Hand-over note: double-sided strut channel for trapeze hangers

The customer fits out plant rooms and hangs cable trays, conduit and pipework from ceilings. Single strut channel takes fittings on one face only. They want a rail with a standard strut mouth on both top and bottom.

**Volume and price:** 100,000 rails a year. This is a commodity sold by the bundle, so cost matters more than anything except strength.

**Must fit**
- Length 600 mm, to suit their bundles and drawings. Either end may go first.
- Stock strut nuts, 35 x 20 mm, and flat plate fittings 40 mm wide, in both mouths (BS 6946 / MFMA-4 strut).
- Their gauges accept: outside width 40.9 to 41.7 mm, mouth 22.0 to 22.6 mm, lips turned in 6.5 to 7.5 mm from the crown.
- M10 or M12 threaded rods passing right through, normally 550 mm apart. Ceiling anchors wander, so each rod needs 5 mm of adjustment either way along the rail. Other jobs put the rods closer in, so there must be a rod position at least every 60 mm.

**Limits**
- Height 100 mm at most.
- Mass 3.5 kg at most; it is held overhead with one hand.

**Loads on rods 550 mm apart, static, one at a time, with no lasting bend**
- 8 kN spread along the top.
- 5 kN pull on one M12 strut nut, anywhere along either mouth, including near the ends.

**Surroundings**
- Indoors or sheltered, dry to occasionally damp.
- The installer earths the rail as exposed metal. One lug must bond the whole rail, with no scraping.

Nuts, rods, washers and fittings are bought separately.

## Design

**What the two loads ask of the rail**

I start with the rods 550 mm apart. Spread over 600 mm, 8 kN is 13.3 N/mm, and each rod carries 4 kN. The moment at mid-span is 4,000 x 275 − 13.3 x 300²/2 = 500 N·m. A single nut pulling 5 kN at mid-span gives 2,500 x 275 = 688 N·m, so the smaller load bends the rail more. The nut also loads the lips locally, and near an end it can try to pull the top of the rail off the bottom. That makes three things to size: the whole section, the lip, and whatever holds the two faces together.

**One piece or two**

An aluminium extrusion could have both mouths in one piece with no joint. But its oxide film insulates, so a lug would need scraping, and hardened nut teeth chew soft lips. Steel costs less for this kind of product. Steel strip can't easily be rolled into one section with a mouth on each side, so I use two equal steel channels, web to web. One tool set makes both halves, and the second is simply the first turned over.

**How deep**

Strut is commonly made 21, 41 and 62 mm deep. The lips turn out to need strip with a yield of 350 MPa. I allow 0.6 of it, 210 MPa.

- Two 21 mm channels have a section modulus of about 2.75 cm³. The mid-span nut then gives 688/2.75 = 250 MPa, which is over that limit.
- Two 62 mm channels stand 124 mm high, over the 100 mm limit. The extra wall adds about 1 kg, which takes the rail to 3.9 kg, over that limit too.
- Two 41 mm channels stand 82 mm high. The second moment is 35 cm⁴ and the modulus 8.5 cm³, so the nut gives 80 MPa and the spread load 59 MPa.

I take 41 mm. Joined, the pair is about five times as stiff as one channel. Loose, it would be only twice as stiff.

**Wall and lips**

The nut sets the upper limit on the wall. In a 41 mm wide rail, 2.5 mm walls leave 36 mm inside, so a 35 mm nut lies across it with 1 mm to spare. Walls of 3 mm would leave 35 mm, which is nothing. Even at the widest the gauge allows they would leave 0.7 mm, to be shared with rolling tolerance. Going thinner costs lip strength with the square of the thickness: 2 mm would keep only 64% of it.

Each lip is a half round with a short straight leg pointing back at the web. The mouth is 22.3 mm and the lip edge sits 7.1 mm below the crown, both inside the gauge. The returned edge gives the nut's grooves something to sit on, and these keep the walls from spreading.

The lip is the most heavily worked part of the rail. Half the nut's pull, 2.5 kN, acts on the lip edge, 6.85 mm from the middle of the wall. That is 17 N·m. In a soft forming strip such as DX51D, which I take to yield at 220 MPa, 75 mm of wall would have to share it, and the nut covers only 20 mm. The mouth and the nut fix the lip and limit the wall, so I can't thicken my way out. I use stronger strip instead: S350GD, with a guaranteed 350 MPa, cuts the 75 mm to 47 mm. That is still more than the nut covers, so I expect local yielding at 5 kN unless the nut's grooves and the fitting plate take over half the moment. Their share must be worked out before release, above all near a cut end, where less wall helps. If it falls short, the strip must be stronger still, or I must ask the buyer about longer nuts. It needs a load test as well.

**Slots for the rods**

A round hole with 5 mm of adjustment would be 22 mm across and let the rod wander sideways too, so the web gets slots, 14 mm wide and 27 mm long. An M12 rod has 1 mm each side and 7.5 mm either way along the rail. At 50 mm pitch, twelve slots fill 600 mm exactly. The first is centred 25 mm from each end, which puts the end slots 550 mm apart and makes both ends match. The slots lie where the two webs meet, at the neutral plane, so they take less than 0.1% off the second moment. Between slots there are 23 mm of solid web, and 11.5 mm at each end.

**Holding the webs together**

Bolts or rivets would leave heads inside both channels, in the way of nuts and their springs, and would add parts to every rail. A continuous weld burns zinc along its whole length. Resistance spot welds add no parts and make a metal path for the earth current from one half to the other.

One 8 mm weld goes on each of the 11 lands between slots. The first moment of one channel about the joint is 5.9 cm³. At the outermost of these welds the shear force is 13.3 x 250 = 3.3 kN, so the weld carries 3,330 x 5,910/350,500 x 50 = 2.8 kN, or 56 MPa over the nugget. A nut 50 mm in from a rod is worse: 4.5 kN of shear, so 3.8 kN and 76 MPa if the end welds take no share. In DX51D the shear limit would also be 76 MPa, with nothing left over. The limit that goes with 210 MPa is 121 MPa, so over a third is left.

Peeling is different. Suppose a nut in the top mouth pulls up near an end while the rail is held by its bottom half. The pull comes down the walls, and a centre-line weld is far from them: 15 mm from the middle of the wall to the nugget's edge. The end land is also short. So each end gets a pair of 7 mm welds, 21 mm apart and 8 mm from the cut, which brings that lever down to about 5 mm. If each takes all of its side's 2.5 kN, it sees 65 MPa. The web fares worse: 2.5 kN on that lever is 13 N·m, which at 350 MPa needs 36 mm of web to share it, or 18 mm if the wall's stiffness takes half. The nugget is only 7 mm across, so the web is likely to yield at its rim. A nut farther in peels the centre-line welds on their 15 mm lever, which raises the moment to 38 N·m, so the web is likely to yield there too. Every land between slots therefore needs a pair of welds near the walls, made one at a time with cranked tips through the mouth. The pairs nearest the ends would help the end welds as well, and all of them need a fresh sum. Both cases belong in the load test too.

As modelled, there are 15 welds. The channels' outside corners have a 4.5 mm radius, so the flat lap is 32 mm wide and the end pair stays on it.

**Strip, rolls and zinc**

The material is galvanised steel S350GD, bought as zinc-coated coil. It guarantees its yield, and it spot welds. DX51D is soft enough for a 2 mm inside radius on 2.5 mm strip, but that forming grade has no guaranteed minimum yield, so even its 220 MPa is only an assumption. The price is that S350GD costs more and is harder to bend, so the 2 mm radius needs a trial first.

Dipping the finished rail would coat the cut edges as well, but pickling acid would stay in the lap between the webs. For sheltered use, coated coil is enough. Slot edges and cut ends stay bare and rely on the zinc beside them.

Two channels a rail make 120 km of section a year. A press brake would need several strokes on each of 200,000 pieces, so I choose roll forming. At 20 m/min that is only about 100 hours of running, so it belongs on a line that rolls other lengths as well. The slots are punched in the flat strip first. Their edges are 9 mm from the bends, over three thicknesses, so that forming doesn't distort them. A flying shear cuts midway between slots.

**Putting it together**

Nothing is bought in except coil.

1. Wipe the webs and lay one channel in the fixture, mouth down.
2. Lower the second onto it, mouth up. Two pins through the slots hold both rows in line.
3. Weld the centre line through the mouths, from the middle outward.
4. Weld each end pair with twin tips through the open end, since tips that far apart can't pass the 22.3 mm mouth.
5. Deburr, gauge and bundle.

Zinc fouls the electrodes, so they need frequent dressing. Sample rails get a peel test.

**Check against the brief**

- Length 600 mm, ends alike: met.
- Strut gauge: mouth 22.3 and lip 7.1 mm are met, at least 0.3 mm inside their limits. Width isn't secure: 41 mm is only 0.1 mm above the 40.9 mm limit, less than roll forming reliably holds, so it must become 41.3 mm. The 35 mm nut has 36 mm, and a 40 mm plate covers both crowns.
- Rods: met, with 7.5 mm of adjustment either way for M12 and a position every 50 mm.
- Height: met, 82 mm of the 100 mm allowed.
- Mass: met, 2.94 kg (4.9 kg/m) against 3.5 kg.
- 8 kN spread: bending (59 MPa against 210) and weld shear (56 MPa against 121) pass on paper. The seats over the rod washers and the web at the ends are still to be tested.
- 5 kN on one nut: not met on paper. The lip sum falls short unless the nut and plate take over half the moment, and the web beside the welds is likely to yield, so both need the sums and changes above, and then testing. Bending passes at 80 MPa against 210, and weld shear near a rod at 76 MPa against 121 MPa. "Anywhere" is missed at the very ends: the bolt must stay at least 20 mm from the cut, so that a 40 mm plate sits wholly on the rail. It is missed at the rods too, since each rod blocks both mouths where it passes. With rods in the end slots, set 5 mm inward to suit their anchors, a 40 mm plate on top clears an M12 rod only from 25 + 5 + 6 + 20 = 56 mm in, and one underneath clears a 40 mm square rod washer only from 25 + 5 + 20 + 20 = 70 mm in, so I must ask the buyer whether that is near enough to the ends.
- Sheltered use: to be tested at the bare edges and in the unsealed lap.
- Earthing from one lug: bare zinc and 15 welds give the path; resistance to be tested.
- Cost: not costed; strip, rolling and welding must be priced before release.

**Open points**

- Strip: no release until S350GD has passed its bending trial and load test.
- Model: the 41.3 mm width and the extra welds aren't in it yet.
- Nut positions: the buyer's answer is also needed before release.

design.py (build123d, millimetres) builds the pieces and their assembly, and ends with product, the parts list, where each made piece names the folder of its shop programs. Its other words: bodies: what moves as one, the first standing still; joins: how the copies of a body hold; order: each copy with the way it comes from, and how far; stands: false if it is held, hung or bolted down; mounted: what a wall, door or bench holds; carries: the load of its use; yearly: how many are made in a year; spec: the ratings, loads, sizes and flows of such a product.

FILE: design.py
"""Back-to-back slotted strut channel: two equal roll-formed channels, spot welded web to web."""
from build123d import *


LENGTH = 600
WIDTH = 41
DEPTH = 41
WALL = 2.5
MOUTH = 22.3
LIP_RETURN = 7.1  # 9/32 inch, from the crown to the edge that the nut bites
CORNER_R = 2  # inside, between web and wall
LIP_WIDTH = (WIDTH - MOUTH) / 2
LIP_R = LIP_WIDTH / 2 - WALL  # inside; each lip is a half round

# Slots: clearance for M10 and M12 hanger rods
SLOT_WIDTH = 14
SLOT_LENGTH = 27
SLOT_PITCH = 50
SLOT_COUNT = LENGTH // SLOT_PITCH  # one centred row
SLOT_YS = [(i - (SLOT_COUNT - 1) / 2) * SLOT_PITCH for i in range(SLOT_COUNT)]

# Spot welds, web to web: one on each land between slots, and a pair across each end against peeling
NUGGET = 8
END_NUGGET = 7
END_WELD_INSET = 8  # from the cut end
END_WELD_GAUGE = 3 * END_NUGGET  # astride the end slot, close to the walls
WELD_YS = [y + SLOT_PITCH / 2 for y in SLOT_YS[:-1]]
END_WELD_YS = [end * (LENGTH / 2 - END_WELD_INSET) for end in (-1, 1)]

# Working loads, N
SPREAD_LOAD = 8000  # along the crowns of the upper lips
NUT_PULL = 5000  # on one M12 strut nut

STEEL = "galvanised steel S350GD"


def make_channel():
    """Along y, mouth up, with the back of the web on z = 0."""
    with BuildPart() as channel:
        with BuildSketch(Plane.XZ) as section:
            # Web and walls
            wall_top = DEPTH - LIP_WIDTH / 2
            upward = (Align.CENTER, Align.MIN)
            Rectangle(WIDTH, wall_top, align=upward)
            fillet(section.vertices().group_by(Axis.Y)[0], CORNER_R + WALL)
            with Locations((0, WALL)):
                RectangleRounded(WIDTH - 2 * WALL, DEPTH, CORNER_R, align=upward, mode=Mode.SUBTRACT)

            # Lips, curled inward and back toward the web
            side, mouth, lip_edge = WIDTH / 2, MOUTH / 2, DEPTH - LIP_RETURN
            with BuildLine():
                crown = RadiusArc((mouth, wall_top), (side, wall_top), LIP_R + WALL)
                hollow = RadiusArc((mouth + WALL, wall_top), (side - WALL, wall_top), LIP_R)
                Line(crown @ 1, hollow @ 1)
                Polyline(crown @ 0, (mouth, lip_edge), (mouth + WALL, lip_edge), hollow @ 0)
            make_face()
            mirror(about=Plane.YZ)
        extrude(amount=LENGTH / 2, both=True)

        # Slots through the web
        with BuildSketch():
            with GridLocations(0, SLOT_PITCH, 1, SLOT_COUNT):
                SlotOverall(SLOT_LENGTH, SLOT_WIDTH, rotation=90)
        extrude(amount=WALL, mode=Mode.SUBTRACT)
    return channel.part


if __name__ == "__main__":
    channel = make_channel()
    assembly = Compound(children=[
        Location((0, 0, DEPTH), (0, 180, 0)) * channel,  # Channel-1
        Location((0, 0, DEPTH)) * channel,  # Channel-2
    ])

product = {
    "name": "Back-to-back strut channel",
    "yearly": 100000,
    "pieces": {"Channel": {"folder": "channel", "material": STEEL, "finish": "zinc steel"}},
    "bodies": {"rail": ["Channel-1", "Channel-2"]},
    # Spot welded at WELD_YS and END_WELD_YS, while two fixture pins hold the slots in line
    "joins": [["Channel-1", "Channel-2", "weld"]],
    "order": [
        {"put": ["Channel-1"]},
        {"put": ["Channel-2"], "from": [0, 0, 1], "travel": DEPTH},
    ],
    # The rail hangs on the installer's rods through its end slots, with plate washers under the lower lips
    "stands": False,
    "mounted": ["Channel-1"],
    "carries": [{"on": ["Channel-2"], "newtons": SPREAD_LOAD}],
    "spec": {
        "size": [LENGTH, WIDTH, 2 * DEPTH],
        "grams": 2940,  # 4.9 kg/m
        "mates": [["Channel-1", "strut"], ["Channel-2", "strut"]],
        # A nut pulls on the edges of both lips: down at mid-span, and up over an end slot
        "loads": [{"on": copy, "newtons": NUT_PULL / 2, "way": [0, 0, way],
                   "at": [hand * (MOUTH + WALL) / 2, y, DEPTH + way * (DEPTH - LIP_RETURN)]}
                  for copy, y, way in (("Channel-1", 0, -1), ("Channel-2", SLOT_YS[0], 1)) for hand in (-1, 1)],
    },
}
